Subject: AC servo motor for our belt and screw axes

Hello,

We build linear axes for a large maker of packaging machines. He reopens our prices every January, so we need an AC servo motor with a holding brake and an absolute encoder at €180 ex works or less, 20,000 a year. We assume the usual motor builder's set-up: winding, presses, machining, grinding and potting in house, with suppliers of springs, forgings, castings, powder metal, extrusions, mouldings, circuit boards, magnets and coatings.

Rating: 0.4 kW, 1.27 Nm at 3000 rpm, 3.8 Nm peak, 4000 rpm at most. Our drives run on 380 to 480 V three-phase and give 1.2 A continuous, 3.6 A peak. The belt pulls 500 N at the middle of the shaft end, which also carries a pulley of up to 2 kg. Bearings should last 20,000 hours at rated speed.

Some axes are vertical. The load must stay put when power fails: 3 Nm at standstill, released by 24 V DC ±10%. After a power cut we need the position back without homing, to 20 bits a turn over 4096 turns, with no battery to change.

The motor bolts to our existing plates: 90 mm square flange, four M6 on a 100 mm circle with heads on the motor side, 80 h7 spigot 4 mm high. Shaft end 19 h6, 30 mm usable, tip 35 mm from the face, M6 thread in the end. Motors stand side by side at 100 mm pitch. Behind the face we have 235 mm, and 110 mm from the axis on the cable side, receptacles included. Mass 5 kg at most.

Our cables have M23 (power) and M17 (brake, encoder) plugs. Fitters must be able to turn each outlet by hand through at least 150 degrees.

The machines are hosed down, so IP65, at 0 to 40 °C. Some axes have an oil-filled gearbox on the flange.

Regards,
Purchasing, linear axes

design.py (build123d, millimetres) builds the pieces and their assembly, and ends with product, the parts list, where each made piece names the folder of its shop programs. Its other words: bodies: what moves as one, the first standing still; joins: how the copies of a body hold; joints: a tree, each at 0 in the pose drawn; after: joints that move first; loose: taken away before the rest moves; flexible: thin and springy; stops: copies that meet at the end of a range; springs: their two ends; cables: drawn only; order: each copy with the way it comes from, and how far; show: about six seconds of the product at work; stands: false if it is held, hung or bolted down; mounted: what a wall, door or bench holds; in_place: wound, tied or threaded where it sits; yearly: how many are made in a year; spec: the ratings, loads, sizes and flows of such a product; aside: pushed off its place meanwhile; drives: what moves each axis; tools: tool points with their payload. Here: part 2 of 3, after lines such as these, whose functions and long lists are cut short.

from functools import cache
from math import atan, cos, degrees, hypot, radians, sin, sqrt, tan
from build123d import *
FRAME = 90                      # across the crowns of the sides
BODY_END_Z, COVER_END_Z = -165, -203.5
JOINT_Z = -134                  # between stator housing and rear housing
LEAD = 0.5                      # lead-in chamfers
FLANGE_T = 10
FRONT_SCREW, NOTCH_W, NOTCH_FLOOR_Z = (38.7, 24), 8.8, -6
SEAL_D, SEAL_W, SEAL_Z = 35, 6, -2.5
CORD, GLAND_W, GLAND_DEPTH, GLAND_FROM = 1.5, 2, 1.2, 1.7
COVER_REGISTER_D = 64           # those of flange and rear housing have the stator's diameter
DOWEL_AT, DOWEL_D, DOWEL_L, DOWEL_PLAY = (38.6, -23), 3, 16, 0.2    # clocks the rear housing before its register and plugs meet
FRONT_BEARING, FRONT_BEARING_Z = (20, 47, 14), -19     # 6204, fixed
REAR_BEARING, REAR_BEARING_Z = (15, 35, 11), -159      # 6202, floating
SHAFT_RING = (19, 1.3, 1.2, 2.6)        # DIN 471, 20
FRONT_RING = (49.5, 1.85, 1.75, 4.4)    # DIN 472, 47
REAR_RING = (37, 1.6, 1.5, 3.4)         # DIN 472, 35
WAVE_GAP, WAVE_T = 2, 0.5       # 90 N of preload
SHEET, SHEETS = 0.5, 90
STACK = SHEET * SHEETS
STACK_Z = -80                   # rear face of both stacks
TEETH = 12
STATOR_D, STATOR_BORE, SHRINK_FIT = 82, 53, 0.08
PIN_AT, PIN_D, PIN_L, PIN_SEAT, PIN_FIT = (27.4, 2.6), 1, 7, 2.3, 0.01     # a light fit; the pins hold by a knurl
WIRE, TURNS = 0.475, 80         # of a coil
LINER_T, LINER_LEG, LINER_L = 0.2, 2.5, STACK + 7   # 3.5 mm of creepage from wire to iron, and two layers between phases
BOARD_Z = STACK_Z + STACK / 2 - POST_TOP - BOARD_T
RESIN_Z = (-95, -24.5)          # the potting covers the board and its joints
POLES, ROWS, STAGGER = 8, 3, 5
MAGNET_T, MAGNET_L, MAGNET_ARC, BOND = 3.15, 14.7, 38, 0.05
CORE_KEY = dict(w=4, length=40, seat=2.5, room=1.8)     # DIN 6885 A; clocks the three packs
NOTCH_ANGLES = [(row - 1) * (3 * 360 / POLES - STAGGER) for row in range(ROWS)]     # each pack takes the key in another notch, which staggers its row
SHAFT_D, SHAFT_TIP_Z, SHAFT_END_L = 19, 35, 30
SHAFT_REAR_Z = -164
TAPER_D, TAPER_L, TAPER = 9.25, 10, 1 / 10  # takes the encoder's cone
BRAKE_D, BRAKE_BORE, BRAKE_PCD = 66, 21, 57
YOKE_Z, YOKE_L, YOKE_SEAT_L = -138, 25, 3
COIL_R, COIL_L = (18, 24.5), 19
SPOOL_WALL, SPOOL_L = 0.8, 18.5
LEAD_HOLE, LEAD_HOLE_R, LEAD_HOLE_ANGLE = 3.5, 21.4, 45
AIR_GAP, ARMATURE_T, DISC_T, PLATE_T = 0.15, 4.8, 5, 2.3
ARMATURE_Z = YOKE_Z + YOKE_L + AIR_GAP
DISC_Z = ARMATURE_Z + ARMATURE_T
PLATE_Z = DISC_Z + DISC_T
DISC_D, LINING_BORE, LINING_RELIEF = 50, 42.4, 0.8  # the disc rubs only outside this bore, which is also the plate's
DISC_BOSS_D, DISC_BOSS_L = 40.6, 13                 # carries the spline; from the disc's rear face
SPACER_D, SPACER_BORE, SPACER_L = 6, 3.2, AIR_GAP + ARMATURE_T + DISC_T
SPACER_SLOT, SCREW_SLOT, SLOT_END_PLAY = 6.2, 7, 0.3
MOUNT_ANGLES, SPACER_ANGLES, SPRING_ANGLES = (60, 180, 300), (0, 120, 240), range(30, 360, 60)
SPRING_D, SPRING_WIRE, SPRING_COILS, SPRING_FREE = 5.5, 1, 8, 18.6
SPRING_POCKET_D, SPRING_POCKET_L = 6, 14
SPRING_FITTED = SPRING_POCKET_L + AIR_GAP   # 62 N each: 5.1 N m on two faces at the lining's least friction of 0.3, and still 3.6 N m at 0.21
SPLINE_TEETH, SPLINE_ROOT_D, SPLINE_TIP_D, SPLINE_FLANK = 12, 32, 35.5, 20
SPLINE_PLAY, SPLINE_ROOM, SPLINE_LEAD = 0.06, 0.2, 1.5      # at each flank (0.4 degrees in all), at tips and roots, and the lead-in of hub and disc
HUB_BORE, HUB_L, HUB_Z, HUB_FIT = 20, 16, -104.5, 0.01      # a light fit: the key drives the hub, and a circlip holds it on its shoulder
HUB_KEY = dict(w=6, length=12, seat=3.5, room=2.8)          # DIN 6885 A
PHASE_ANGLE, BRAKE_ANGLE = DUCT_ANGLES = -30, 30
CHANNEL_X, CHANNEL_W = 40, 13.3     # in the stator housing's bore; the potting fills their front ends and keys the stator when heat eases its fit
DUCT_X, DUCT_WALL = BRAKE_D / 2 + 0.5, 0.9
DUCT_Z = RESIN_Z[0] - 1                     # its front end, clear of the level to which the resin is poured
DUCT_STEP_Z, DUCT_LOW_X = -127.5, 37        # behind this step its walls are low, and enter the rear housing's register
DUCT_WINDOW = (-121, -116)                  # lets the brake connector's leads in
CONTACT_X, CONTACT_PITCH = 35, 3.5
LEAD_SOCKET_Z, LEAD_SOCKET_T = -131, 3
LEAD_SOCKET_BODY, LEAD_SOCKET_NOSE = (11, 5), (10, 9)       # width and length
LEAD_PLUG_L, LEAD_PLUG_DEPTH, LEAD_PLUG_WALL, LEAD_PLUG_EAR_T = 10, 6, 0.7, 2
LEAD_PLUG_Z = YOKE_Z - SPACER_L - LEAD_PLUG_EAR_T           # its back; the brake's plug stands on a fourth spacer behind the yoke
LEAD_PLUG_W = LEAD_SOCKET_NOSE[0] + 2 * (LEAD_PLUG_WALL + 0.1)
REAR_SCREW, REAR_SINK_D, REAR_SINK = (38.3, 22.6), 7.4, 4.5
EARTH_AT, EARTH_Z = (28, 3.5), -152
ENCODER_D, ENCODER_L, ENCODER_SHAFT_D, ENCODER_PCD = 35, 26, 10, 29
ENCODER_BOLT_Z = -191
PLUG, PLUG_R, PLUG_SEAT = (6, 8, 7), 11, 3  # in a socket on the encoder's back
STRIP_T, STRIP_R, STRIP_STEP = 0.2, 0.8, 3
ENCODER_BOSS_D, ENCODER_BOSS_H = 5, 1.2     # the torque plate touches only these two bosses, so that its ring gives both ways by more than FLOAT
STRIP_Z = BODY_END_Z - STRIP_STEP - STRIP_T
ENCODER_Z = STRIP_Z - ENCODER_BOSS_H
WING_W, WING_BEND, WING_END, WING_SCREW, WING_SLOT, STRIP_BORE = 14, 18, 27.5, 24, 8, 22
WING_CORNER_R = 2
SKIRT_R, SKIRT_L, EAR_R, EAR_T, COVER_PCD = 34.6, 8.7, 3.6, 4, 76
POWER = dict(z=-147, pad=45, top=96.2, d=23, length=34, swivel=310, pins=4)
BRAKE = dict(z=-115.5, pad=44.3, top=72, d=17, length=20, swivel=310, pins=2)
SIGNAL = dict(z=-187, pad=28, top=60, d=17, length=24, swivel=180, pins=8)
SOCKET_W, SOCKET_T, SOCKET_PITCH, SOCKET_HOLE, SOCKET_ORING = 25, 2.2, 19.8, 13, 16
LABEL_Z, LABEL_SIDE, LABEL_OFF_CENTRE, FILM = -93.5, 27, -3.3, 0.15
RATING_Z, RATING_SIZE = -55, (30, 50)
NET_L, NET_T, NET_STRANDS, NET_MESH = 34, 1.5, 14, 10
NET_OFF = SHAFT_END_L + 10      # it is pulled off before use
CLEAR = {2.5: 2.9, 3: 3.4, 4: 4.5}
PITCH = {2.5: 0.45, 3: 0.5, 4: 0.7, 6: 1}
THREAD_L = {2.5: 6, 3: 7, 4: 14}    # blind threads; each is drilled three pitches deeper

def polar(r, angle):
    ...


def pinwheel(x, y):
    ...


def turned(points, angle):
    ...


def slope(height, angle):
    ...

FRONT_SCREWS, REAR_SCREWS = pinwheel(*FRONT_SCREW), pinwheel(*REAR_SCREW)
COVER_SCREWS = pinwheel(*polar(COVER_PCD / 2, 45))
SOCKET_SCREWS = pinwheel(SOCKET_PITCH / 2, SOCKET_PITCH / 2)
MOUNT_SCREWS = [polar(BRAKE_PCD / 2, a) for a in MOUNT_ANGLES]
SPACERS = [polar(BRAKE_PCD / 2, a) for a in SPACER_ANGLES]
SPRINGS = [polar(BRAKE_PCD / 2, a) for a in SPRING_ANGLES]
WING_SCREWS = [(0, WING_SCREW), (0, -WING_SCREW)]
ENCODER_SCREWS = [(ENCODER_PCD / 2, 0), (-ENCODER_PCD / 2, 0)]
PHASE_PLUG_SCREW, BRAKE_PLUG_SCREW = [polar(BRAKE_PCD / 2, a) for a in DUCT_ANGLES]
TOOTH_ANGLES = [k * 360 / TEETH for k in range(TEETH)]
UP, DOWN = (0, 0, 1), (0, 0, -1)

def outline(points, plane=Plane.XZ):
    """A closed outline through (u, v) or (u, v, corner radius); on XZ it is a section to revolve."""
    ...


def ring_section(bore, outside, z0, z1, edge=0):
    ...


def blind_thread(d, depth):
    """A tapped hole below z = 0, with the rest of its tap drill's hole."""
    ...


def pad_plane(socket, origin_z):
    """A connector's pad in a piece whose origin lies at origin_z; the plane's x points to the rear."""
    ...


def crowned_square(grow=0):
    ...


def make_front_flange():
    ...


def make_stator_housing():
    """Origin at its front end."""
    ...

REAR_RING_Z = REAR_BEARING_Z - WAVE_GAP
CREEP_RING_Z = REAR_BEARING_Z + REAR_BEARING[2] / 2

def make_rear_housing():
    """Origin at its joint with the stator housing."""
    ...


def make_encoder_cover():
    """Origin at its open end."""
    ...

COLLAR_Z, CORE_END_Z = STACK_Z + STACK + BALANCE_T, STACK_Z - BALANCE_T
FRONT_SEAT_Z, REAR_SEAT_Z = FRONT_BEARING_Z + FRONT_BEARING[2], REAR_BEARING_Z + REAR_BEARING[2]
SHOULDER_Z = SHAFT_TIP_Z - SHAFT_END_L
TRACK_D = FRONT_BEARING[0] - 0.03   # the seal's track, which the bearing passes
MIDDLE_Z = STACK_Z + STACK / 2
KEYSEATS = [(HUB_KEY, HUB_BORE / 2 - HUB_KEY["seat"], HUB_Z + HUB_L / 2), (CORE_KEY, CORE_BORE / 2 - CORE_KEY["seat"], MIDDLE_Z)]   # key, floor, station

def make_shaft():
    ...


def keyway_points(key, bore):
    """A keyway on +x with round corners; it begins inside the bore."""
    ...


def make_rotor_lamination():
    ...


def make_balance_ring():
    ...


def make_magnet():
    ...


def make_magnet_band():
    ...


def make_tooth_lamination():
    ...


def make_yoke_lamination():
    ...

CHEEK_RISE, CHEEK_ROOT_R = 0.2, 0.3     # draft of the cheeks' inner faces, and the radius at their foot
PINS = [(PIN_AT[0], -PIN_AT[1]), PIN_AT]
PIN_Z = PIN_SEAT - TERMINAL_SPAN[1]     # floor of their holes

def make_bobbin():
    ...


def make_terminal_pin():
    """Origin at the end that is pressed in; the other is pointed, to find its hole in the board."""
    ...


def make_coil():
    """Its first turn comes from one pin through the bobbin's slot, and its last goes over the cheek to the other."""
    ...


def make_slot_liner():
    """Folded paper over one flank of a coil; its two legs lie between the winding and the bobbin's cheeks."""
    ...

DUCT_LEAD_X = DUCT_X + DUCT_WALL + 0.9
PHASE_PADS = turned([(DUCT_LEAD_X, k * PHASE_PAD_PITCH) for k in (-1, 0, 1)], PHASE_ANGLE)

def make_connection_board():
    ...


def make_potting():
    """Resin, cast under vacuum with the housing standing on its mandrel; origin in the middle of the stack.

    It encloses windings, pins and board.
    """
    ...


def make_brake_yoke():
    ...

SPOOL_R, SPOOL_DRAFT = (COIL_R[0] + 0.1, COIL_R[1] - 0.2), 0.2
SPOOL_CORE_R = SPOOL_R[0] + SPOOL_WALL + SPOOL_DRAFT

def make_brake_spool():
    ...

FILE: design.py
def make_brake_coil():
    with BuildPart() as coil:
        revolve(ring_section(2 * SPOOL_CORE_R, 2 * SPOOL_R[1] - 0.4, SPOOL_WALL + CHEEK_RISE, SPOOL_L - SPOOL_WALL - CHEEK_RISE, CHEEK_ROOT_R), Axis.Z)
    return coil.part


def brake_blank(slots):
    """The outside of the armature or the plate: a disc with slots (angle, width) that open to its rim."""
    with BuildSketch() as blank:
        Circle(BRAKE_D / 2)
        for angle, width in slots:
            with PolarLocations(BRAKE_PCD / 2 - SLOT_END_PLAY + width, 1, angle):
                SlotCenterToCenter(2 * width, width, mode=Mode.SUBTRACT)
        fillet([v for v in blank.vertices() if abs(hypot(v.X, v.Y) - BRAKE_D / 2) < 0.01 and abs(v.Y) > 0.01], 2)
    return blank.sketch


PLATE_SLOTS = [(angle, SCREW_SLOT) for angle in MOUNT_ANGLES]
ARMATURE_SLOTS = PLATE_SLOTS + [(angle, SPACER_SLOT) for angle in SPACER_ANGLES]


def make_armature():
    with BuildPart() as armature:
        extrude(brake_blank(ARMATURE_SLOTS), ARMATURE_T, dir=UP)
        Hole(BRAKE_BORE / 2)
    return armature.part


def make_brake_plate():
    with BuildPart() as plate:
        extrude(brake_blank(PLATE_SLOTS), PLATE_T, dir=UP)
        Hole(LINING_BORE / 2)
        with Locations(*SPACERS):
            Hole(CLEAR[3] / 2)
    return plate.part


def spline_points(play=0, room=0):
    """The hub's teeth, or with play and room the disc's bore; a tooth stands over each corner of the keyway."""
    root, tip, middle = SPLINE_ROOT_D / 2, SPLINE_TIP_D / 2, (SPLINE_ROOT_D + SPLINE_TIP_D) / 4
    half = lambda r: slope(middle, 90 / SPLINE_TEETH) + play - slope(r - middle, SPLINE_FLANK)
    flank = [(sqrt(r ** 2 - half(r) ** 2), half(r), 0.3) for r in (tip + room, root + room)]
    tooth = [(x, -y, r) for x, y, r in flank[::-1]] + flank
    return [p for k in range(SPLINE_TEETH) for p in turned(tooth, (k + 0.5) * 360 / SPLINE_TEETH)]


def disc_moulding(stock=0):
    """The disc as pressed, with stock on both linings; they are turned, since its thickness sets the brake's gap."""
    r, lining, boss, bore, edge = DISC_D / 2, LINING_BORE / 2, DISC_BOSS_D / 2, SPLINE_ROOT_D / 2 - 0.3, 0.2
    with BuildPart() as disc:
        revolve(outline([(bore, LINING_RELIEF), (lining - LINING_RELIEF, LINING_RELIEF), (lining + stock, -stock), (r - edge - stock, -stock), (r, edge), (r, DISC_T - edge),
                         (r - edge - stock, DISC_T + stock), (boss, DISC_T + stock), (boss - 0.2, DISC_BOSS_L),
                         (bore + SPLINE_LEAD + 1, DISC_BOSS_L), (bore + 0.2, DISC_BOSS_L - SPLINE_LEAD)]), Axis.Z)
    return disc.part


def make_friction_disc():
    with BuildPart() as disc:
        add(disc_moulding())
        extrude(outline(spline_points(SPLINE_PLAY, SPLINE_ROOM), Plane.XY), DISC_BOSS_L, dir=UP, mode=Mode.SUBTRACT)
    return disc.part


def hub_section(bore):
    with BuildSketch() as section:
        add(outline(spline_points(), Plane.XY))
        Circle(bore / 2, mode=Mode.SUBTRACT)
        add(outline(keyway_points(HUB_KEY, HUB_BORE), Plane.XY), mode=Mode.SUBTRACT)
    return section.sketch


def hub_compact(bore):
    """The hub as pressed: its teeth have a lead-in at the rear, and its bore at the front."""
    tip, land = SPLINE_TIP_D / 2 - 0.2, HUB_BORE / 2 + 0.1
    with BuildPart() as hub:
        extrude(hub_section(bore), HUB_L, dir=UP)
        revolve(outline([(tip - SPLINE_LEAD - 0.3, 0), (tip + 1, 0), (tip + 1, SPLINE_LEAD), (tip, SPLINE_LEAD)]), Axis.Z, mode=Mode.SUBTRACT)
        revolve(outline([(0, HUB_L), (land + LEAD, HUB_L), (land, HUB_L - LEAD), (0, HUB_L - LEAD)]), Axis.Z, mode=Mode.SUBTRACT)
    return hub.part


def make_brake_hub():
    return hub_compact(HUB_BORE)


def make_key(size):
    with BuildPart() as key:
        with BuildSketch(Plane.YZ):
            SlotOverall(size["length"], size["w"], rotation=90)
        extrude(amount=size["w"])
        chamfer(key.faces().sort_by(Axis.X)[-1].edges(), 0.25)
    return key.part


def make_spacer():
    with BuildPart() as spacer:
        revolve(ring_section(SPACER_BORE, SPACER_D, 0, SPACER_L), Axis.Z)
    return spacer.part


def make_brake_spring():
    with BuildPart() as spring:
        revolve(ring_section(SPRING_D - 2 * SPRING_WIRE, SPRING_D, 0, SPRING_FITTED), Axis.Z)
    return spring.part


# ================================================================ Wiring across the housing joint

DUCT_TOP_X, DUCT_LEAN = CHANNEL_X - 0.3, 0.08
DUCT_HALF = CHANNEL_W / 2 - 0.05 - DUCT_LEAN    # at its floor
HOOK_Z = LEAD_SOCKET_Z - LEAD_SOCKET_BODY[1]
CONTACTS = [(CONTACT_X, k * CONTACT_PITCH) for k in (-1, 0, 1)]


def make_lead_duct():
    """A trough that opens toward the housing. Its floor shields the leads from the brake; the socket butts on the floor's end, between two hooked arms."""
    floor, inner, end, draft = DUCT_X + DUCT_WALL, LEAD_SOCKET_BODY[0] / 2 + 0.05, HOOK_Z - 1.3, 0.1
    half = [(DUCT_X, DUCT_HALF), (DUCT_TOP_X, DUCT_HALF + DUCT_LEAN), (DUCT_TOP_X, inner + DUCT_LEAN), (floor, inner, 0.3)]
    flank = [(DUCT_X, DUCT_Z), (DUCT_TOP_X, DUCT_Z - draft), (DUCT_TOP_X, DUCT_STEP_Z + draft), (DUCT_LOW_X, DUCT_STEP_Z), (DUCT_LOW_X, end + draft), (DUCT_X, end)]
    window = [(floor + 0.3, DUCT_WINDOW[0]), (floor + 0.3, DUCT_WINDOW[1]), (DUCT_TOP_X, DUCT_WINDOW[1] + draft), (DUCT_TOP_X, DUCT_WINDOW[0] - draft)]
    with BuildPart() as duct:
        extrude(outline(half + [(p[0], -p[1], *p[2:]) for p in half[::-1]], Plane.XY.offset(end)), DUCT_Z - end, dir=UP)
        with BuildSketch(Plane.XY.offset(end)):
            with Locations(*[(DUCT_X, side * (inner - LEAD / 2 + 0.1)) for side in (1, -1)]):
                Rectangle(LEAD_SOCKET_T - 0.1, LEAD + 0.2, align=(Align.MIN, Align.CENTER))
        extrude(amount=HOOK_Z - 0.05 - end)
        extrude(outline(flank), CHANNEL_W, both=True, mode=Mode.INTERSECT)
        extrude(outline(window), CHANNEL_W, dir=(0, -1, 0), mode=Mode.SUBTRACT)
        for width, z0, z1 in (2 * inner, HOOK_Z - 0.05, LEAD_SOCKET_Z), (2 * (inner - LEAD), end, HOOK_Z):
            with Locations((floor, 0, z0)):
                Box(4, width, z1 - z0, align=(Align.CENTER, Align.CENTER, Align.MIN), mode=Mode.SUBTRACT)
    return duct.part


def keyed_nose(grow=0):
    """The section of the socket's nose; one corner is cut off, as a key."""
    x0, x1, y = CONTACT_X - LEAD_SOCKET_T / 2 - grow, CONTACT_X + LEAD_SOCKET_T / 2 + grow, LEAD_SOCKET_NOSE[0] / 2 + grow
    return [(x0, -y), (x1, -y), (x1, y - 0.9), (x1 - 0.9, y), (x0, y)]


def make_lead_socket():
    tip = HOOK_Z - LEAD_SOCKET_NOSE[1]
    with BuildPart() as socket:
        with Locations((CONTACT_X, 0, HOOK_Z)):
            Box(LEAD_SOCKET_T, *LEAD_SOCKET_BODY, align=(Align.CENTER, Align.CENTER, Align.MIN))
        loft([outline(keyed_nose(grow), Plane.XY.offset(z)) for grow, z in ((0, HOOK_Z), (0, tip + 1), (-LEAD, tip))], ruled=True)
        with Locations(*[(x, y, tip) for x, y in CONTACTS]):
            Hole(0.55, LEAD_PLUG_DEPTH)
    return socket.part


def make_lead_plug():
    """Shrouded pins behind a funnel, and an ear for one screw."""
    mouth, wall = LEAD_PLUG_Z + LEAD_PLUG_L, LEAD_PLUG_WALL + 0.1
    floor = mouth - LEAD_PLUG_DEPTH
    with BuildPart() as plug:
        with BuildSketch(Plane.XY.offset(LEAD_PLUG_Z)):
            with Locations((CONTACT_X, 0)):
                RectangleRounded(LEAD_SOCKET_T + 2 * wall, LEAD_PLUG_W, 0.6)
        extrude(amount=LEAD_PLUG_L)
        with BuildSketch(Plane.XY.offset(LEAD_PLUG_Z)):
            with Locations((BRAKE_PCD / 2, 0)):
                Circle(SPACER_D / 2)
                Rectangle(CONTACT_X - BRAKE_PCD / 2, SPACER_D, align=(Align.MIN, Align.CENTER))
                Circle(CLEAR[3] / 2, mode=Mode.SUBTRACT)
        extrude(amount=LEAD_PLUG_EAR_T)
        loft([outline(keyed_nose(grow), Plane.XY.offset(z)) for grow, z in ((0.1, floor), (0.1, mouth - 1), (LEAD, mouth))], ruled=True, mode=Mode.SUBTRACT)
        with BuildSketch(Plane.XY.offset(floor)):
            with Locations(*CONTACTS):
                Circle(0.5)
        extrude(amount=LEAD_PLUG_DEPTH - 1.5)
    return plug.part


# ================================================================ Encoder

def encoder_plug_section():
    with BuildSketch() as section:
        with Locations((0, -PLUG_R)):
            Rectangle(*PLUG[:2])
        with Locations((PLUG[0] / 2, -PLUG_R)):
            Rectangle(1.6, 2)   # key
    return section.sketch


def make_encoder_body():
    """Origin on its front face, from which two bosses stand out for the torque plate; the socket for its leads is in the back."""
    with BuildPart() as body:
        revolve(ring_section(ENCODER_SHAFT_D + 0.1, ENCODER_D, -ENCODER_L, 0, 0.4), Axis.Z)
        with BuildSketch():
            with Locations(*ENCODER_SCREWS):
                Circle(ENCODER_BOSS_D / 2)
        extrude(amount=ENCODER_BOSS_H)
        with Locations(*[(x, y, ENCODER_BOSS_H) for x, y in ENCODER_SCREWS]):
            add(blind_thread(2.5, THREAD_L[2.5]), mode=Mode.SUBTRACT)
        with BuildSketch(Plane.XY.offset(-ENCODER_L)):
            add(encoder_plug_section())
        extrude(amount=PLUG_SEAT, mode=Mode.SUBTRACT)
    return body.part


def make_encoder_plug():
    """Origin on the floor of its socket."""
    with BuildPart() as plug:
        extrude(encoder_plug_section(), PLUG[2], dir=DOWN)
        chamfer(plug.faces().sort_by(Axis.Z)[-1].edges(), 0.3)
    return plug.part


def make_encoder_shaft():
    """Origin at the large end of its 1:10 cone."""
    cone, seat = TAPER_L - 1, ENCODER_BOLT_Z - SHAFT_REAR_Z
    with BuildPart() as shaft:
        revolve(outline([(2.15, cone), ((TAPER_D - TAPER * cone) / 2, cone), (TAPER_D / 2, 0), (TAPER_D / 2, -2), (ENCODER_SHAFT_D / 2, -2), (ENCODER_SHAFT_D / 2, seat), (2.15, seat)]), Axis.Z)
    return shaft.part


def make_torque_plate():
    """Origin on the encoder's bosses. Slots in its feet let the commutation angle be set.

    Bosses and feet stand crosswise, so the ring between them is a gimbal: 400 N m a radian against turning, and under 7 N for 0.7 mm either way along the shaft.
    """
    t, r, top = STRIP_T, STRIP_R, STRIP_STEP + STRIP_T
    half = [(WING_BEND + r + t, 0, r + t), (WING_BEND + r + t, top - t, r), (WING_END, top - t), (WING_END, top), (WING_BEND + r, top, r + t), (WING_BEND + r, t, r)]
    with BuildPart() as plate:
        extrude(outline(half + [(-p[0], *p[1:]) for p in half[::-1]], Plane.YZ), ENCODER_D, both=True)
        with BuildSketch() as plan:
            Circle(ENCODER_D / 2)
            RectangleRounded(WING_W, 2 * WING_END, WING_CORNER_R)
            Circle(STRIP_BORE / 2, mode=Mode.SUBTRACT)
            with Locations(*ENCODER_SCREWS):
                Circle(CLEAR[2.5] / 2, mode=Mode.SUBTRACT)
            with Locations(*WING_SCREWS):
                SlotOverall(WING_SLOT, CLEAR[3], mode=Mode.SUBTRACT)
        extrude(amount=top, mode=Mode.INTERSECT)
    return plate.part


# ================================================================ Standard and bought parts

COLLAR_R, COLLAR_TOP, JOURNAL_R, JOURNAL_TOP = 10.8, 5, 7, 9    # of a connector's swivel
INSERT_L = 1.5


def stop_lug(socket, r, middle):
    arc = (360 - socket["swivel"]) / 2
    return Solid.revolve(ring_section(2 * r, 2 * COLLAR_R, COLLAR_TOP, COLLAR_TOP + 2).face().rotate(Axis.Z, middle - arc / 2), arc, Axis.Z)


def make_socket_base(socket):
    with BuildPart() as base:
        with BuildSketch():
            RectangleRounded(SOCKET_W, SOCKET_W, 2.5)
            with Locations(*SOCKET_SCREWS):
                Circle(CLEAR[2.5] / 2, mode=Mode.SUBTRACT)
        extrude(amount=SOCKET_T)
        pilot = SOCKET_HOLE / 2 - 0.1
        revolve(outline([(0, -INSERT_L), (pilot - LEAD, -INSERT_L), (pilot, LEAD - INSERT_L), (pilot, 1), (COLLAR_R, SOCKET_T), (COLLAR_R, COLLAR_TOP),
                         (JOURNAL_R, COLLAR_TOP), (JOURNAL_R, JOURNAL_TOP), (0, JOURNAL_TOP)]), Axis.Z)
        revolve(ring_section(SOCKET_ORING, SOCKET_ORING + 2 * GLAND_W, 0, CORD - 0.3), Axis.Z, mode=Mode.SUBTRACT)
        add(stop_lug(socket, 9.7, 180))
    return base.part


def make_socket_elbow(socket):
    """Its mouth, with pins and key, points along +x."""
    r, length = socket["d"] / 2, socket["length"]
    height, neck, mouth = socket["top"] - socket["pad"] - r, min(r - 0.3, 9.5), r - 1.8
    with BuildPart() as elbow:
        revolve(outline([(JOURNAL_R + 0.05, COLLAR_TOP), (neck, COLLAR_TOP), (neck, height), (0, height), (0, JOURNAL_TOP + 0.1), (JOURNAL_R + 0.05, JOURNAL_TOP + 0.1)]), Axis.Z)
        barrel = [(-r, 0), (-r, r, r * 0.7), (length - 9, r), (length - 9, r - 1), (length - 7.5, r - 1), (length - 7, r), (length - 0.8, r), (length, r - 0.8), (length, mouth), (length - 8, mouth), (length - 8, 0)]
        revolve(outline(barrel, Plane.XZ.shift_origin((0, 0, height))), Axis((0, 0, height), (1, 0, 0)))
        with BuildSketch(Plane((length - 8, 0, height), (0, 1, 0), (1, 0, 0))):
            with PolarLocations(mouth * 0.55, socket["pins"]):
                Circle(1 if socket is POWER else 0.5)
            with Locations((0, mouth)):
                Rectangle(1.6, 1.6)
        extrude(amount=6)
        add(stop_lug(socket, neck - 0.5, 0))
    return elbow.part


def make_bearing_ring(size, ring):
    bore, outside, width = size
    split = bore + 0.32 * (outside - bore)
    with BuildPart() as bearing:
        revolve(ring_section(*((bore, split) if ring == "inner" else (split + 0.6, outside)), 0, width, 0.3), Axis.Z)
    return bearing.part


def make_retaining_ring(size, side):
    """A tapered circlip with its two eyes; side is +1 on a shaft, -1 in a bore."""
    groove, _, thick, height = size
    seat, free = Circle(groove / 2), Pos(-side * height / 5, 0) * Circle(groove / 2 + side * height * 0.8)
    eye = groove / 2 + side * 2.2
    with BuildPart() as ring:
        with BuildSketch():
            add(free - seat if side > 0 else seat - free)
            with Locations(*[(sqrt(eye ** 2 - 9), y) for y in (3, -3)]):
                Circle(2)
                Circle(0.9, mode=Mode.SUBTRACT)
            Rectangle(groove, 2.4, align=(Align.MIN, Align.CENTER), mode=Mode.SUBTRACT)
        extrude(amount=thick)
    return ring.part


def make_wave_spring():
    rise, r0, r1 = WAVE_GAP + 0.1 - WAVE_T, 14, REAR_BEARING[1] / 2 - 0.25
    rims = [Edge.make_spline([Vector(*polar(r, a), rise * (1 + cos(radians(3 * a))) / 2) for a in range(0, 360, 10)], periodic=True, parameters=list(range(37))) for r in (r0, r1)]
    with BuildPart() as spring:
        add(Solid.extrude(Face.make_surface_from_curves(*rims), (0, 0, WAVE_T)))
    return spring.part


def make_shaft_seal():
    """Its open side and sprung lip face the gearbox's oil."""
    r, lip = SEAL_D / 2, TRACK_D / 2 - 0.15
    with BuildPart() as seal:
        revolve(outline([(r - LEAD, 0), (r + 0.05, LEAD), (r + 0.05, SEAL_W), (r - 2, SEAL_W), (r - 2.2, 1.8), (lip + 2.2, 1.8), (lip + 2, 3), (lip + 3, 3.6), (lip + 3, 5), (lip + 2, 5.5),
                         (lip + 1, 5.5), (lip, 4.3), (lip + 1, 2), (lip + 1, 0)]), Axis.Z)
    return seal.part


def make_o_ring(bore):
    with BuildPart() as ring:
        Torus((bore + CORD) / 2, CORD / 2)
    return ring.part


def make_screw(d, length):
    """ISO 4762."""
    head, key = {2.5: (4.5, 2), 3: (5.5, 2.5), 4: (7, 3)}[d]
    with BuildPart() as screw:
        revolve(outline([(0, d), (head * 0.45, d), (head / 2, d * 0.9), (head / 2, 0), (d / 2, 0), (d / 2, d * 0.12 - length), (d * 0.38, -length), (0, -length)]), Axis.Z)
        with BuildSketch(Plane.XY.offset(d)):
            RegularPolygon(key / 2, 6, major_radius=False)
        extrude(amount=-d * 0.55, mode=Mode.SUBTRACT)
    return screw.part


def make_dowel():
    """ISO 2338."""
    with BuildPart() as dowel:
        Cylinder(DOWEL_D / 2, DOWEL_L, align=(Align.CENTER, Align.CENTER, Align.MIN))
        chamfer(dowel.edges().filter_by(GeomType.CIRCLE), 0.3)
    return dowel.part


LUG_T, LUG_L = 0.8, 9
WASHER_D, WASHER_T = 7, 0.5


def make_earth_washer():
    """DIN 137, M3, pressed flat."""
    with BuildPart() as washer:
        revolve(ring_section(3.2, WASHER_D, 0, WASHER_T), Axis.Z)
    return washer.part


def make_earth_lug():
    with BuildPart() as lug:
        with BuildSketch():
            Circle(2.9)
            Rectangle(2.6, 5, align=(Align.CENTER, Align.MAX))
            Circle(1.6, mode=Mode.SUBTRACT)
        extrude(amount=LUG_T)
        with BuildSketch(Plane.XZ.offset(4.2)):
            with Locations((0, 1.6)):
                Circle(1.55)
        extrude(amount=LUG_L - 4.2)
    return lug.part


def film(shape):
    """A label of that shape, laid on a crowned side."""
    with BuildPart() as label:
        extrude(crowned_square(FILM) - crowned_square(), FRAME, both=True)
        extrude(shape, FRAME, mode=Mode.INTERSECT)
    return label.part


def make_heat_label():
    corners = [(x + LABEL_OFF_CENTRE, y, 1.5) for x, y in (polar(LABEL_SIDE / sqrt(3) + 1.5, a) for a in (0, 120, 240))]
    return film(outline(corners, Plane((0, 0, 0), (1, 0, 0), (0, 1, 0))))


def make_rating_label():
    return film(outline([(x * RATING_SIZE[0] / 2, y * RATING_SIZE[1] / 2, 2) for x, y in pinwheel(1, 1)], Plane.YZ))


def make_shipping_net():
    """Diamond mesh that ends in loose strands."""
    bore, step = SHAFT_D - 0.08, NET_MESH / 2
    rows, w, h = int(SHAFT_END_L / step), 1.55, NET_MESH * 0.36
    with BuildPart() as net:
        revolve(ring_section(bore, bore + 2 * NET_T, 0, NET_L), Axis.Z)
        for row in range(rows + 1):
            top = [(w, 2 * NET_MESH), (-w, 2 * NET_MESH)] if row == rows else [(0, h)]
            mesh = extrude(outline([(-w, 0), (0, -h), (w, 0), *top], Plane.YZ.offset(bore / 2 - 1)), NET_T + 2, dir=(1, 0, 0), mode=Mode.PRIVATE)
            with Locations((0, 0, row * step)):
                with PolarLocations(0, NET_STRANDS, row * 180 / NET_STRANDS):
                    add(mesh, mode=Mode.SUBTRACT)
    return net.part


# ================================================================ Assembly: the motor lies on its side, shaft toward +x, connectors toward +y

MOTOR = Pos(0, 0, FRAME / 2) * Plane.YZ.location
FORWARD, BACK, SIDE, ABOVE = [1, 0, 0], [-1, 0, 0], [0, 1, 0], [0, 0, 1]
PACK = SHEETS // ROWS
SHEET_ZS = [STACK_Z + k * SHEET for k in range(SHEETS)]
MAGNETS = [(STACK_Z + (row + 0.5) * STACK / ROWS, pole * 360 / POLES + (row - 1) * STAGGER) for row in range(ROWS) for pole in range(POLES)]
SPRING_Z = YOKE_Z + YOKE_L - SPRING_POCKET_L
GLAND_MIDDLE = GLAND_FROM + GLAND_W / 2
SIGNAL_TURN = -SIGNAL["swivel"] / 2


def at(z, angle=0):
    return MOTOR * Pos(0, 0, z) * Rot(0, 0, angle)


def from_front(x, y, z):
    return MOTOR * Pos(x, y, z)


def from_rear(x, y, z):
    return MOTOR * Pos(x, y, z) * Rot(180, 0, 0)


def on_pad(socket, angle=0):
    return MOTOR * pad_plane(socket, 0).location * Rot(0, 0, angle)


def way(x, y, z):
    return [z, x, y]


def point(x, y, z):
    return [z, x, y + FRAME / 2]


if __name__ == "__main__":
    tooth_sheet, yoke_sheet, rotor_sheet = make_tooth_lamination(), make_yoke_lamination(), make_rotor_lamination()
    bobbin, coil, magnet, balance_ring = make_bobbin(), make_coil(), make_magnet(), make_balance_ring()
    spacer, spring, socket_o_ring = make_spacer(), make_brake_spring(), make_o_ring(SOCKET_ORING)
    pin, liner, duct, lead_socket, lead_plug = make_terminal_pin(), make_slot_liner(), make_lead_duct(), make_lead_socket(), make_lead_plug()
    shaft_circlip, screw = make_retaining_ring(SHAFT_RING, 1), cache(make_screw)
    assembly = Compound(children=[
        at(0) * make_front_flange(),  # Front flange-1
        at(-FLANGE_T) * make_stator_housing(),  # Stator housing-1
        at(JOINT_Z) * make_rear_housing(),  # Rear housing-1
        at(BODY_END_Z) * make_encoder_cover(),  # Encoder cover-1
        *[from_front(x, y, NOTCH_FLOOR_Z) * screw(4, 16) for x, y in FRONT_SCREWS],  # Flange screw
        *[from_rear(x, y, BODY_END_Z + REAR_SINK) * screw(4, 35) for x, y in REAR_SCREWS],  # Rear screw
        from_front(*DOWEL_AT, JOINT_Z - DOWEL_L / 2) * make_dowel(),  # Dowel-1
        *[from_rear(x, y, BODY_END_Z - EAR_T) * screw(3, 10) for x, y in COVER_SCREWS],  # Cover screw
        *[at(z) * make_o_ring(STATOR_D - 2 * CORD) for z in (-FLANGE_T - GLAND_MIDDLE, JOINT_Z + GLAND_MIDDLE)],  # Housing O-ring
        at(BODY_END_Z - GLAND_MIDDLE) * make_o_ring(COVER_REGISTER_D - 2 * CORD),  # Cover O-ring-1
        at(SEAL_Z) * make_shaft_seal(),  # Shaft seal-1
        *[at(z) * tooth_sheet for z in SHEET_ZS],  # Tooth lamination
        *[at(z) * yoke_sheet for z in SHEET_ZS],  # Yoke lamination
        *[at(MIDDLE_Z, angle) * bobbin for angle in TOOTH_ANGLES],  # Bobbin
        *[at(MIDDLE_Z, angle) * coil for angle in TOOTH_ANGLES],  # Coil
        *[at(MIDDLE_Z + PIN_Z, angle) * Pos(x, y) * pin for angle in TOOTH_ANGLES for x, y in PINS],  # Terminal pin
        *[at(MIDDLE_Z, angle) * Rot(side, 0, 0) * liner for angle in TOOTH_ANGLES for side in (0, 180)],  # Slot liner
        at(BOARD_Z) * make_connection_board(),  # Connection board-1
        at(MIDDLE_Z) * make_potting(),  # Potting-1
        at(0) * make_shaft(),  # Shaft-1
        from_front(KEYSEATS[1][1], 0, KEYSEATS[1][2]) * make_key(CORE_KEY),  # Core key-1
        *[at(z, -NOTCH_ANGLES[k // PACK]) * rotor_sheet for k, z in enumerate(SHEET_ZS)],  # Rotor lamination
        *[at(z) * balance_ring for z in (STACK_Z + STACK, CORE_END_Z)],  # Balance ring
        *[at(z, angle) * magnet for z, angle in MAGNETS],  # Magnet
        at(STACK_Z) * make_magnet_band(),  # Magnet band-1
        at(FRONT_BEARING_Z) * make_bearing_ring(FRONT_BEARING, "inner"),  # Front bearing inner-1
        at(FRONT_BEARING_Z) * make_bearing_ring(FRONT_BEARING, "outer"),  # Front bearing outer-1
        *[at(z) * shaft_circlip for z in (FRONT_SEAT_Z, HUB_Z - SHAFT_RING[2])],  # Shaft circlip
        at(FRONT_BEARING_Z - FRONT_RING[2]) * make_retaining_ring(FRONT_RING, -1),  # Front circlip-1
        at(REAR_BEARING_Z) * make_bearing_ring(REAR_BEARING, "inner"),  # Rear bearing inner-1
        at(REAR_BEARING_Z) * make_bearing_ring(REAR_BEARING, "outer"),  # Rear bearing outer-1
        at(CREEP_RING_Z) * make_o_ring(REAR_BEARING[1]),  # Bearing O-ring-1
        at(REAR_RING_Z) * make_wave_spring(),  # Wave spring-1
        at(REAR_RING_Z - REAR_RING[2]) * make_retaining_ring(REAR_RING, -1),  # Rear circlip-1
        from_front(KEYSEATS[0][1], 0, KEYSEATS[0][2]) * make_key(HUB_KEY),  # Key-1
        at(HUB_Z) * make_brake_hub(),  # Brake hub-1
        at(DISC_Z) * make_friction_disc(),  # Friction disc-1
        at(YOKE_Z) * make_brake_yoke(),  # Brake yoke-1
        at(YOKE_Z + YOKE_L - COIL_L) * make_brake_spool(),  # Brake spool-1
        at(YOKE_Z + YOKE_L - COIL_L) * make_brake_coil(),  # Brake coil-1
        at(ARMATURE_Z) * make_armature(),  # Armature-1
        at(PLATE_Z) * make_brake_plate(),  # Brake plate-1
        *[from_front(x, y, SPRING_Z) * spring for x, y in SPRINGS],  # Brake spring
        *[from_front(x, y, YOKE_Z + YOKE_L) * spacer for x, y in SPACERS],  # Spacer
        *[from_front(x, y, PLATE_Z + PLATE_T) * screw(3, 20) for x, y in SPACERS],  # Brake plate screw
        *[from_front(x, y, YOKE_Z + YOKE_L) * screw(3, 30) for x, y in MOUNT_SCREWS],  # Brake mounting screw
        *[at(0, angle) * duct for angle in DUCT_ANGLES],  # Lead duct
        *[at(0, angle) * lead_socket for angle in DUCT_ANGLES],  # Lead socket
        *[at(0, angle) * lead_plug for angle in DUCT_ANGLES],  # Lead plug
        from_front(*PHASE_PLUG_SCREW, LEAD_PLUG_Z + LEAD_PLUG_EAR_T) * screw(3, 8),  # Phase plug screw-1
        from_rear(*BRAKE_PLUG_SCREW, YOKE_Z) * spacer,  # Spacer-4
        from_rear(*BRAKE_PLUG_SCREW, LEAD_PLUG_Z) * screw(3, 16),  # Brake plug screw-1

        from_front(*EARTH_AT, EARTH_Z) * Rot(0, 0, 90) * make_earth_lug(),  # Earth lug-1
        from_front(*EARTH_AT, EARTH_Z + LUG_T) * make_earth_washer(),  # Earth washer-1
        from_front(*EARTH_AT, EARTH_Z + LUG_T + WASHER_T) * screw(3, 6),  # Earth screw-1
        at(ENCODER_Z) * make_encoder_body(),  # Encoder body-1
        at(SHAFT_REAR_Z) * make_encoder_shaft(),  # Encoder shaft-1
        from_rear(0, 0, ENCODER_BOLT_Z) * screw(4, 45),  # Encoder bolt-1
        at(ENCODER_Z - ENCODER_L + PLUG_SEAT) * make_encoder_plug(),  # Encoder plug-1
        at(STRIP_Z) * make_torque_plate(),  # Torque plate-1
        *[from_front(x, y, STRIP_Z + STRIP_T) * screw(2.5, 5) for x, y in ENCODER_SCREWS],  # Encoder screw
        *[from_rear(x, y, BODY_END_Z - STRIP_T) * screw(3, 6) for x, y in WING_SCREWS],  # Torque plate screw
        on_pad(POWER) * make_socket_base(POWER),  # Power connector base-1
        on_pad(POWER) * make_socket_elbow(POWER),  # Power connector elbow-1
        on_pad(BRAKE, 180) * make_socket_base(BRAKE),  # Brake connector base-1
        on_pad(BRAKE, 180) * make_socket_elbow(BRAKE),  # Brake connector elbow-1
        on_pad(SIGNAL) * make_socket_base(SIGNAL),  # Encoder connector base-1
        on_pad(SIGNAL, SIGNAL_TURN) * make_socket_elbow(SIGNAL),  # Encoder connector elbow-1
        *[on_pad(socket) * Pos(0, 0, CORD / 2 - 0.15) * socket_o_ring for socket in (POWER, BRAKE, SIGNAL)],  # Connector O-ring
        *[on_pad(socket) * Pos(x, y, SOCKET_T) * screw(2.5, 6) for socket in (POWER, BRAKE, SIGNAL) for x, y in SOCKET_SCREWS],  # Connector screw
        at(LABEL_Z) * make_heat_label(),  # Heat label-1
        at(RATING_Z) * make_rating_label(),  # Rating label-1
        at(SHOULDER_Z) * make_shipping_net(),  # Shipping net-1
    ])


def copies(name, count, first=1):
    return [f"{name}-{k}" for k in range(first, first + count)]


def put(names, side, travel):
    return {"put": [names] if isinstance(names, str) else names, "from": side, "travel": travel}


def packs(name, size):
    return [copies(name, size, first) for first in range(1, SHEETS, size)]


def bonded(name, size=SHEETS):
    """The strip carries a bonding varnish; each pack is stacked in a fixture and baked under pressure into one block."""
    return [[a, b, "glue"] for pack in packs(name, size) for a, b in zip(pack, pack[1:])]


def stacked(group, sheets):
    """A pack is built at the die, and is handled as one piece from then on."""
    return {"group": group, "steps": [put(name, FORWARD, 5) for name in sheets]}


def wound(k):
    """The winder ties each end of the wire to a pin; the liners are then pushed in along the flanks."""
    return {"group": f"pole {k + 1}", "steps": [{"put": [f"Bobbin-{k + 1}"]}, put(copies("Terminal pin", 2, 2 * k + 1), BACK, 10), {"put": [f"Coil-{k + 1}"], "in_place": "wound"},
                                                put(copies("Slot liner", 2, 2 * k + 1), FORWARD, 65)]}


def fit_connector(name):
    k = list(SOCKETS).index(name)
    return [put(f"Connector O-ring-{k + 1}", SIDE, 10), put(f"{name} connector base-1", SIDE, 15), put(copies("Connector screw", 4, 4 * k + 1), SIDE, 20), put(f"{name} connector elbow-1", SIDE, 15)]


def fit_duct(k):
    return [{"group": f"duct {k + 1}", "steps": [{"put": [f"Lead duct-{k + 1}"]}, put(f"Lead socket-{k + 1}", way(*polar(1, DUCT_ANGLES[k]), 0), 10)]},
            {"put": [f"@duct {k + 1}"], "path": [way(*polar(-10, DUCT_ANGLES[k]), 0), way(0, 0, -50)]}]


def lead(d, colour, stations):
    return {"d": d, "finish": f"{colour} plastic", "through": [["frame", point(*p), way(*heading)] for p, heading in stations]}


def in_duct(angle, *stations):
    """Stations that are given for a duct on +x."""
    return [tuple(turned(station, angle)) for station in stations]


def hairpin(start, end, z, depth):
    """From start down to the rear and up again at end, with a level run between its two bends."""
    span = hypot(end[0] - start[0], end[1] - start[1])
    c, s, r = (end[0] - start[0]) / span, (end[1] - start[1]) / span, min(depth, span / 2)
    bottom = [((start[0] + c * t, start[1] + s * t, z - r), (c, s, 0)) for t in sorted({r, span - r})]
    return [((*start, z), DOWN), *bottom, ((*end, z), UP)]


def phase_lead(k, colour):
    """From the board, out of the resin and along the duct to the socket."""
    return lead(1.6, colour, [((*PHASE_PADS[k], BOARD_Z), DOWN), ((*PHASE_PADS[k], RESIN_Z[0]), DOWN),
                              *in_duct(PHASE_ANGLE, ((DUCT_LEAD_X, CONTACTS[k][1], DUCT_WINDOW[1]), DOWN), ((DUCT_LEAD_X, CONTACTS[k][1], LEAD_SOCKET_Z), DOWN))])


def power_lead(k, colour):
    """From the plug to the power connector, in a loop that lets its contact be clicked in before the plug is screwed down."""
    x, y, r = 34 - k, -0.8 - 1.9 * k, 5
    return lead(1.6, colour, [*hairpin(turned(CONTACTS, PHASE_ANGLE)[k], (x, y), LEAD_PLUG_Z, 9.5 - 2 * k),
                              ((x + r, y, LEAD_PLUG_Z + r), (1, 0, 0)), ((POWER["pad"] - INSERT_L, y, LEAD_PLUG_Z + r), (1, 0, 0))])


def brake_lead(k, colour):
    """From the brake connector, through the duct's window and along the duct to the socket."""
    y, z, r, radius = 2, DUCT_WINDOW[0] + 1.6 * (k + 1), 4, DUCT_LEAD_X + 0.8
    contact, angle = CONTACTS[k + 1][1], BRAKE_ANGLE / 3
    return lead(1.2, colour, [((BRAKE["pad"] - INSERT_L, y, z), (-1, 0, 0)), ((radius + r, y, z), (-1, 0, 0)), ((*polar(radius, angle), z), (*polar(1, angle + 90), 0)),
                              *in_duct(BRAKE_ANGLE, ((DUCT_LEAD_X + 0.5, contact - r, z), (0, 1, 0)), ((DUCT_LEAD_X + 0.5, contact, z - r), DOWN), ((CONTACT_X, contact, LEAD_SOCKET_Z), DOWN))])


def coil_lead(k, colour):
    """From the brake coil, through the yoke's floor and round into the back of the plug."""
    angle = LEAD_HOLE_ANGLE + 2 * (2 * k - 1)
    hole = polar(LEAD_HOLE_R, angle)
    return lead(1.2, colour, [((*hole, YOKE_Z + YOKE_L - COIL_L + SPOOL_WALL + CHEEK_RISE), DOWN), ((*hole, YOKE_Z), DOWN),
                              *hairpin(polar(27, angle), turned(CONTACTS, BRAKE_ANGLE)[k + 1], LEAD_PLUG_Z, 6)])


def encoder_lead(k, colour):
    """Half a turn round the encoder's back is slack enough to mate the plug while the cover is held beside the encoder."""
    y, z, start, bend = k - 2.5, ENCODER_Z - ENCODER_L - 2.5, -PLUG[0] / 2, ENCODER_D / 2 - 0.5
    loop = [((start + polar(PLUG_R + y, a)[0], polar(PLUG_R + y, a)[1], z), (*polar(1, a - 90), 0)) for a in range(270, 89, -45)]
    heading, r = -2 * degrees(atan(PLUG_R / (bend - start))), 3.3
    across = (((start + bend) / 2 + polar(y, heading + 90)[0], PLUG_R / 2 + polar(y, heading + 90)[1], z), (*polar(1, heading), 0))
    return lead(0.8, colour, [*loop, across, ((bend, y, z), (1, 0, 0)), ((bend + r, y, z + r), UP), ((bend + r, y, z + 2 * r), UP),
                              ((bend + 2 * r, y, z + 3 * r), (1, 0, 0)), ((SIGNAL["pad"] - INSERT_L, y, z + 3 * r), (1, 0, 0))])


def made(name, material, finish):
    return {name: {"folder": name.lower().replace(" ", "_"), "material": material, "finish": finish}}


def thread(d, x, y, z0, z1):
    return {"male": False, "d": d, "pitch": PITCH[d], "from": [x, y, z0], "to": [x, y, z1]}


def swivel(name, socket, middle=0):
    limits = [middle - socket["swivel"] / 2, middle + socket["swivel"] / 2]
    return {"name": f"{name.lower()} swivel", "type": "hinge", "on": "frame", "moves": f"{name.lower()} elbow", "at": point(socket["pad"] + COLLAR_TOP, 0, socket["z"]), "axis": SIDE,
            "range": limits, "holds_by": [f"{name} connector base-1", f"{name} connector elbow-1"]}


PAINT, SHEET_STEEL = "#4b5058 paint", "electrical steel M400-50A"    # the strip is ordered with self-bonding varnish
ENCODER = "optical multiturn absolute encoder, 20 + 12 bit, 35 mm, 1:10 taper shaft, 5 V 0.15 A"
SOCKETS = {"Power": ("M23 angled swivel receptacle, 3 + PE, 630 V 20 A, IP67, friction swivel 310 deg", 30, 55),
           "Brake": ("M17 angled swivel receptacle, 2 pins, 60 V 9 A, IP67, friction swivel 310 deg", 20, 22),
           "Encoder": ("M17 angled swivel receptacle, 8 pins, 60 V 3.6 A, IP67, friction swivel 180 deg", 20, 24)}
SWIVELS = [swivel("Power", POWER), swivel("Brake", BRAKE), swivel("Encoder", SIGNAL, -SIGNAL_TURN)]

product = {
    "name": "AC servo motor 0.4 kW with holding brake and absolute encoder",
    "yearly": 20000,
    "pieces": {
        **made("Front flange", "aluminium A380", "aluminium"),
        **made("Stator housing", "aluminium 6063-T6", PAINT),
        **made("Rear housing", "aluminium A380", PAINT),
        **made("Encoder cover", "aluminium A380", PAINT),
        **made("Shaft", "steel C45", "steel"),
        **made("Tooth lamination", SHEET_STEEL, "steel"),
        **made("Yoke lamination", SHEET_STEEL, "steel"),
        **made("Rotor lamination", SHEET_STEEL, "steel"),
        **made("Bobbin", "PBT-GF30 V0", "#e8e2d0 plastic"),
        **made("Connection board", "FR4", "green"),
        **made("Balance ring", "sintered stainless steel", "stainless steel"),
        **made("Brake yoke", "sintered steel", "blackened steel"),
        **made("Brake spool", "PBT-GF30 V0", "#e8e2d0 plastic"),
        **made("Armature", "mild steel S235", "blackened steel"),
        **made("Brake plate", "mild steel S235", "blackened steel"),
        **made("Friction disc", "bakelite", "#5a4632 plastic"),
        **made("Lead duct", "PBT-GF30 V0", "#e8e2d0 plastic"),
        **made("Brake hub", "sintered steel", "steel"),
        **made("Spacer", "free-cutting steel 11SMnPb30", "steel"),
        **made("Brake spring", "spring steel", "steel"),
        **made("Torque plate", "stainless spring steel 301", "stainless steel"),
        "Coil": {"bought": f"enamelled copper wire {WIRE} mm, class 180: {TURNS} turns, 1.05 ohm", "material": "copper", "finish": "copper", "grams": 16.6},
        "Brake coil": {"bought": "enamelled copper wire 0.3 mm, class 180: 760 turns, 24 V 0.95 A", "material": "copper", "finish": "copper", "grams": 65},
        "Terminal pin": {"bought": f"knurled bobbin terminal pin {PIN_D} x {PIN_L}, tinned", "material": "phosphor bronze", "finish": "tin"},
        "Slot liner": {"bought": f"formed U-section slot liner, aramid paper {LINER_T} mm, class H", "material": "card", "finish": "#efe8d2 plastic"},
        "Lead socket": {"bought": f"keyed blind-mate crimp socket, 3 poles at {CONTACT_PITCH} mm, 630 V 6 A", "material": "PA6 V0", "finish": "black plastic"},
        "Lead plug": {"bought": f"keyed blind-mate crimp plug with screw ear, 3 poles at {CONTACT_PITCH} mm, 630 V 6 A", "material": "PA6 V0", "finish": "black plastic"},
        "Encoder plug": {"bought": "keyed crimp plug, 6 poles at 1.25 mm, 50 V 1 A", "material": "PA6 V0", "finish": "white plastic"},
        "Potting": {"bought": "filled epoxy potting resin, class F", "material": "resin", "finish": "#30302e plastic"},
        "Magnet": {"bought": f"NdFeB N38SH arc magnet, {MAGNET_ARC} deg x {MAGNET_L} x {MAGNET_T}, nickel plated, not magnetised", "finish": "nickel", "grams": 5.6},
        "Magnet band": {"bought": "aramid tape, wetted with epoxy", "material": "fabric", "finish": "#c9a83c plastic", "grams": 3, "flexible": True},  # limp while it is wound, hard once cured
        # Both bearings are ordered as 2Z C3 with polyurea grease for 150 C: their tight seats and the warm shaft take up normal clearance.
        "Front bearing inner": {"bought": "BEARING 6204"}, "Front bearing outer": {"bought": "BEARING 6204"},
        "Rear bearing inner": {"bought": "BEARING 6202"}, "Rear bearing outer": {"bought": "BEARING 6202"},
        "Shaft circlip": {"bought": "circlip DIN 471 20 x 1.2", "material": "spring steel", "finish": "blackened steel", "flexible": True},
        "Front circlip": {"bought": "circlip DIN 472 47 x 1.75", "material": "spring steel", "finish": "blackened steel", "flexible": True},
        "Rear circlip": {"bought": "circlip DIN 472 35 x 1.5", "material": "spring steel", "finish": "blackened steel", "flexible": True},
        "Wave spring": {"bought": "wave spring washer for bearing 6202, 28 x 34.5 x 0.5, free height 3", "material": "spring steel", "finish": "blackened steel", "flexible": True},
        **{name: {"bought": "parallel key DIN 6885 A {w} x {w} x {length}".format(**size), "material": "steel C45", "finish": "steel"} for name, size in (("Key", HUB_KEY), ("Core key", CORE_KEY))},
        "Dowel": {"bought": f"ISO2338 {DOWEL_D}x{DOWEL_L}"},
        "Shaft seal": {"bought": "radial shaft seal DIN 3760 A 20 x 35 x 6 FKM", "material": "rubber FKM", "finish": "black rubber", "grams": 7},
        "Housing O-ring": {"bought": "ORING 79x1.5"}, "Cover O-ring": {"bought": "ORING 61x1.5"}, "Connector O-ring": {"bought": "ORING 16x1.5"}, "Bearing O-ring": {"bought": "ORING 35x1.5"},
        "Encoder body": {"bought": ENCODER, "finish": "aluminium", "grams": 60, "threads": [thread(2.5, x, y, ENCODER_BOSS_H, ENCODER_BOSS_H - THREAD_L[2.5]) for x, y in ENCODER_SCREWS]},
        "Encoder shaft": {"bought": ENCODER, "finish": "stainless steel", "grams": 18},
        **{f"{name} connector {part}": {"bought": unit, "material": "zinc", "finish": "nickel", "grams": grams}
           for name, (unit, *masses) in SOCKETS.items() for part, grams in zip(("base", "elbow"), masses)},
        "Earth lug": {"bought": "ring terminal M3, 0.5 to 1 mm2, tinned", "material": "copper", "finish": "tin"},
        "Earth washer": {"bought": "DIN137 M3"},
        # The earth screw is locked by its spring washer; all others come precoated with threadlocker to DIN 267-27.
        "Flange screw": {"bought": "ISO4762 M4x16", "finish": "blackened steel"}, "Rear screw": {"bought": "ISO4762 M4x35", "finish": "zinc steel"},
        "Cover screw": {"bought": "ISO4762 M3x10", "finish": PAINT}, "Connector screw": {"bought": "ISO4762 M2.5x6", "finish": "zinc steel"},
        "Brake plate screw": {"bought": "ISO4762 M3x20"}, "Brake mounting screw": {"bought": "ISO4762 M3x30"},
        "Earth screw": {"bought": "ISO4762 M3x6", "finish": "zinc steel"}, "Torque plate screw": {"bought": "ISO4762 M3x6"},
        "Phase plug screw": {"bought": "ISO4762 M3x8"}, "Brake plug screw": {"bought": "ISO4762 M3x16"},
        "Encoder bolt": {"bought": "ISO4762 M4x45"}, "Encoder screw": {"bought": "ISO4762 M2.5x5"},
        "Heat label": {"bought": "self-adhesive label ISO 7010 W017", "material": "PET", "finish": "#c9d23c plastic"},
        "Rating label": {"bought": "self-adhesive polyester label 50 x 30", "material": "PET", "finish": "#c8cacc plastic"},
        "Shipping net": {"bought": "elastic protective netting for shafts of 15 to 25 mm", "material": "LDPE", "finish": "#2f7fe0 plastic", "flexible": True},
    },
    "bodies": {
        "frame": ["Stator housing-1"],
        "rotor": ["Shaft-1", *copies("Rotor lamination", SHEETS), *copies("Balance ring", 2), *copies("Magnet", POLES * ROWS), "Magnet band-1", "Front bearing inner-1", "Rear bearing inner-1",
                  *copies("Shaft circlip", 2), "Core key-1", "Key-1", "Brake hub-1", "Friction disc-1", "Encoder shaft-1", "Encoder bolt-1"],    # the disc also floats along its hub when the brake lifts
        "net": ["Shipping net-1"],
        "armature": ["Armature-1"],
        **{f"{name.lower()} elbow": [f"{name} connector elbow-1"] for name in SOCKETS},
    },
    "joins": [
        *bonded("Tooth lamination"), *bonded("Yoke lamination"), *bonded("Rotor lamination", PACK),
        *[[tooth, yoke, "press"] for tooth, yoke in zip(copies("Tooth lamination", SHEETS), copies("Yoke lamination", SHEETS))],
        *[[yoke, "Stator housing-1", "press"] for yoke in copies("Yoke lamination", SHEETS)],    # shrunk in with the housing at 120 C
        *[[name, "Shaft-1", "press"] for name in copies("Rotor lamination", SHEETS) + copies("Balance ring", 2)],
        *[[coil, bobbin, "linked"] for coil, bobbin in zip(copies("Coil", TEETH), copies("Bobbin", TEETH))],
        *[[pin, other, how] for k, pin in enumerate(copies("Terminal pin", 2 * TEETH))
          for other, how in ((f"Bobbin-{k // 2 + 1}", "press"), (f"Coil-{k // 2 + 1}", "solder"), ("Connection board-1", "solder"))],
        *[[name, "Potting-1", "glue"] for name in copies("Coil", TEETH) + copies("Bobbin", TEETH) + copies("Slot liner", 2 * TEETH) + ["Connection board-1", "Stator housing-1"]],
        *[[duct, other, "glue"] for duct, socket in zip(copies("Lead duct", 2), copies("Lead socket", 2)) for other in ("Stator housing-1", socket)],
        *[[magnet, f"Rotor lamination-{k // POLES * PACK + PACK // 2}", "glue"] for k, magnet in enumerate(copies("Magnet", POLES * ROWS))],    # to the whole pack under it
        *[[magnet, "Magnet band-1", "glue"] for magnet in copies("Magnet", POLES * ROWS)],
        ["Front bearing inner-1", "Shaft-1", "press"], ["Rear bearing inner-1", "Shaft-1", "press"], ["Brake hub-1", "Shaft-1", "press"],
        ["Front bearing outer-1", "Front flange-1", "glue"],    # with retaining compound: it neither creeps when the seat is hot nor shifts within its circlip's play
        ["Dowel-1", "Stator housing-1", "press"], ["Encoder plug-1", "Encoder body-1", "press"],
        *[[name, "Shaft-1", "snap"] for name in copies("Shaft circlip", 2)], ["Front circlip-1", "Front flange-1", "snap"], ["Rear circlip-1", "Rear housing-1", "snap"],
        ["Shaft seal-1", "Front flange-1", "press"], ["Brake coil-1", "Brake spool-1", "linked"], ["Brake spool-1", "Brake yoke-1", "glue"],
        ["Heat label-1", "Stator housing-1", "glue"], ["Rating label-1", "Stator housing-1", "glue"],
    ],
    "joints": [
        {"name": "shaft", "type": "hinge", "on": "frame", "moves": "rotor", "at": point(0, 0, 0), "axis": FORWARD, "after": {"brake": AIR_GAP}},
        # Hot and at 21.6 V the brake coil pulls with 700 N across the new gap, and with 430 N across one worn to 0.3 mm, against the springs' 370 N.
        {"name": "brake", "type": "slide", "on": "frame", "moves": "armature", "at": point(0, 0, ARMATURE_Z), "axis": BACK, "range": [0, AIR_GAP]},
        *SWIVELS,
        {"name": "net", "type": "slide", "on": "rotor", "moves": "net", "at": point(0, 0, SHOULDER_Z), "axis": FORWARD, "range": [0, NET_OFF], "loose": True},
    ],
    "stops": [
        {"joint": "brake", "at": 0, "between": ["Armature-1", "Friction disc-1"]},
        {"joint": "brake", "at": AIR_GAP, "between": ["Armature-1", "Brake yoke-1"]},
        *[{"joint": joint["name"], "at": end, "between": joint["holds_by"]} for joint in SWIVELS for end in joint["range"]],
    ],
    "springs": [{"copy": name, "from": ["frame", point(x, y, SPRING_Z)], "to": ["armature", point(x, y, ARMATURE_Z)]} for name, (x, y) in zip(copies("Brake spring", len(SPRINGS)), SPRINGS)],
    "drives": [
        {"joint": "shaft", "by": ["Coil-1", "Magnet-9"], "rated": 1.27, "peak": 3.8, "speed": 4000 * 6, "brake": True},    # at the shaft, within 1.2 and 3.6 A with hot magnets; 3000 rpm rated, 4000 rpm at 300 V of back-EMF
    ],
    "tools": [{"on": "Shaft-1", "at": point(0, 0, SHAFT_TIP_Z - SHAFT_END_L / 2), "payload_kg": 2}],    # a coupling or pulley
    # Rails, all from the drive in its cabinet, which fuses them, gives safe torque-off and switches the brake through a relay with a suppressor:
    #   400 V three-phase, 1.2 A rated, 3.6 A peak: power connector U, V, W > three leads of 0.5 mm2 > plug and socket 1 > three leads in duct 1 > connection board > four coils in series a phase > star point
    #   protective earth: power connector PE > green-yellow lead of 0.5 mm2 > earth lug and screw on a bare boss in the rear housing > bare joint faces and screws > the other housings
    #   24 V DC, 0.95 A: brake connector > two leads of 0.25 mm2 in duct 2 > socket and plug 2 > two leads > brake coil
    #   5 V DC, 0.15 A: encoder connector > six leads (5 V, 0 V, clock pair, data pair) > plug on the encoder
    "cables": [
        *[run(k, colour) for run in (power_lead, phase_lead) for k, colour in enumerate(("brown", "black", "grey"))],
        lead(1.6, "green", [((x, EARTH_AT[1], EARTH_Z + 1.6), (1, 0, 0)) for x in (EARTH_AT[0] + LUG_L, POWER["pad"] - INSERT_L)]),
        *[run(k, colour) for run in (brake_lead, coil_lead) for k, colour in enumerate(("red", "blue"))],
        *[encoder_lead(k, colour) for k, colour in enumerate(("red", "black", "white", "brown", "orange", "blue"))],
    ],
    "order": [
        put("Stator housing-1", FORWARD, 10),
        {"group": "stator", "steps": [
            stacked("tooth pack", copies("Tooth lamination", SHEETS)), {"put": ["@tooth pack"]},
            *[step for k, angle in enumerate(TOOTH_ANGLES) for step in (wound(k), put(f"@pole {k + 1}", way(*polar(1, angle), 0), 15))],
            stacked("yoke pack", copies("Yoke lamination", SHEETS)), put("@yoke pack", FORWARD, 60),
            put("Connection board-1", BACK, 10)]},      # with the phase leads on it
        put("@stator", FORWARD, 90),
        {"put": ["Potting-1"], "in_place": "poured"},
        # The stator housing is wired while its rear end is empty and open. The brake connector brings its leads and socket, which pass its hole; the ducts are bonded in over the leads, in a jig on the joint face.
        *fit_connector("Brake"), *fit_duct(0), *fit_duct(1), put("Dowel-1", BACK, 15),
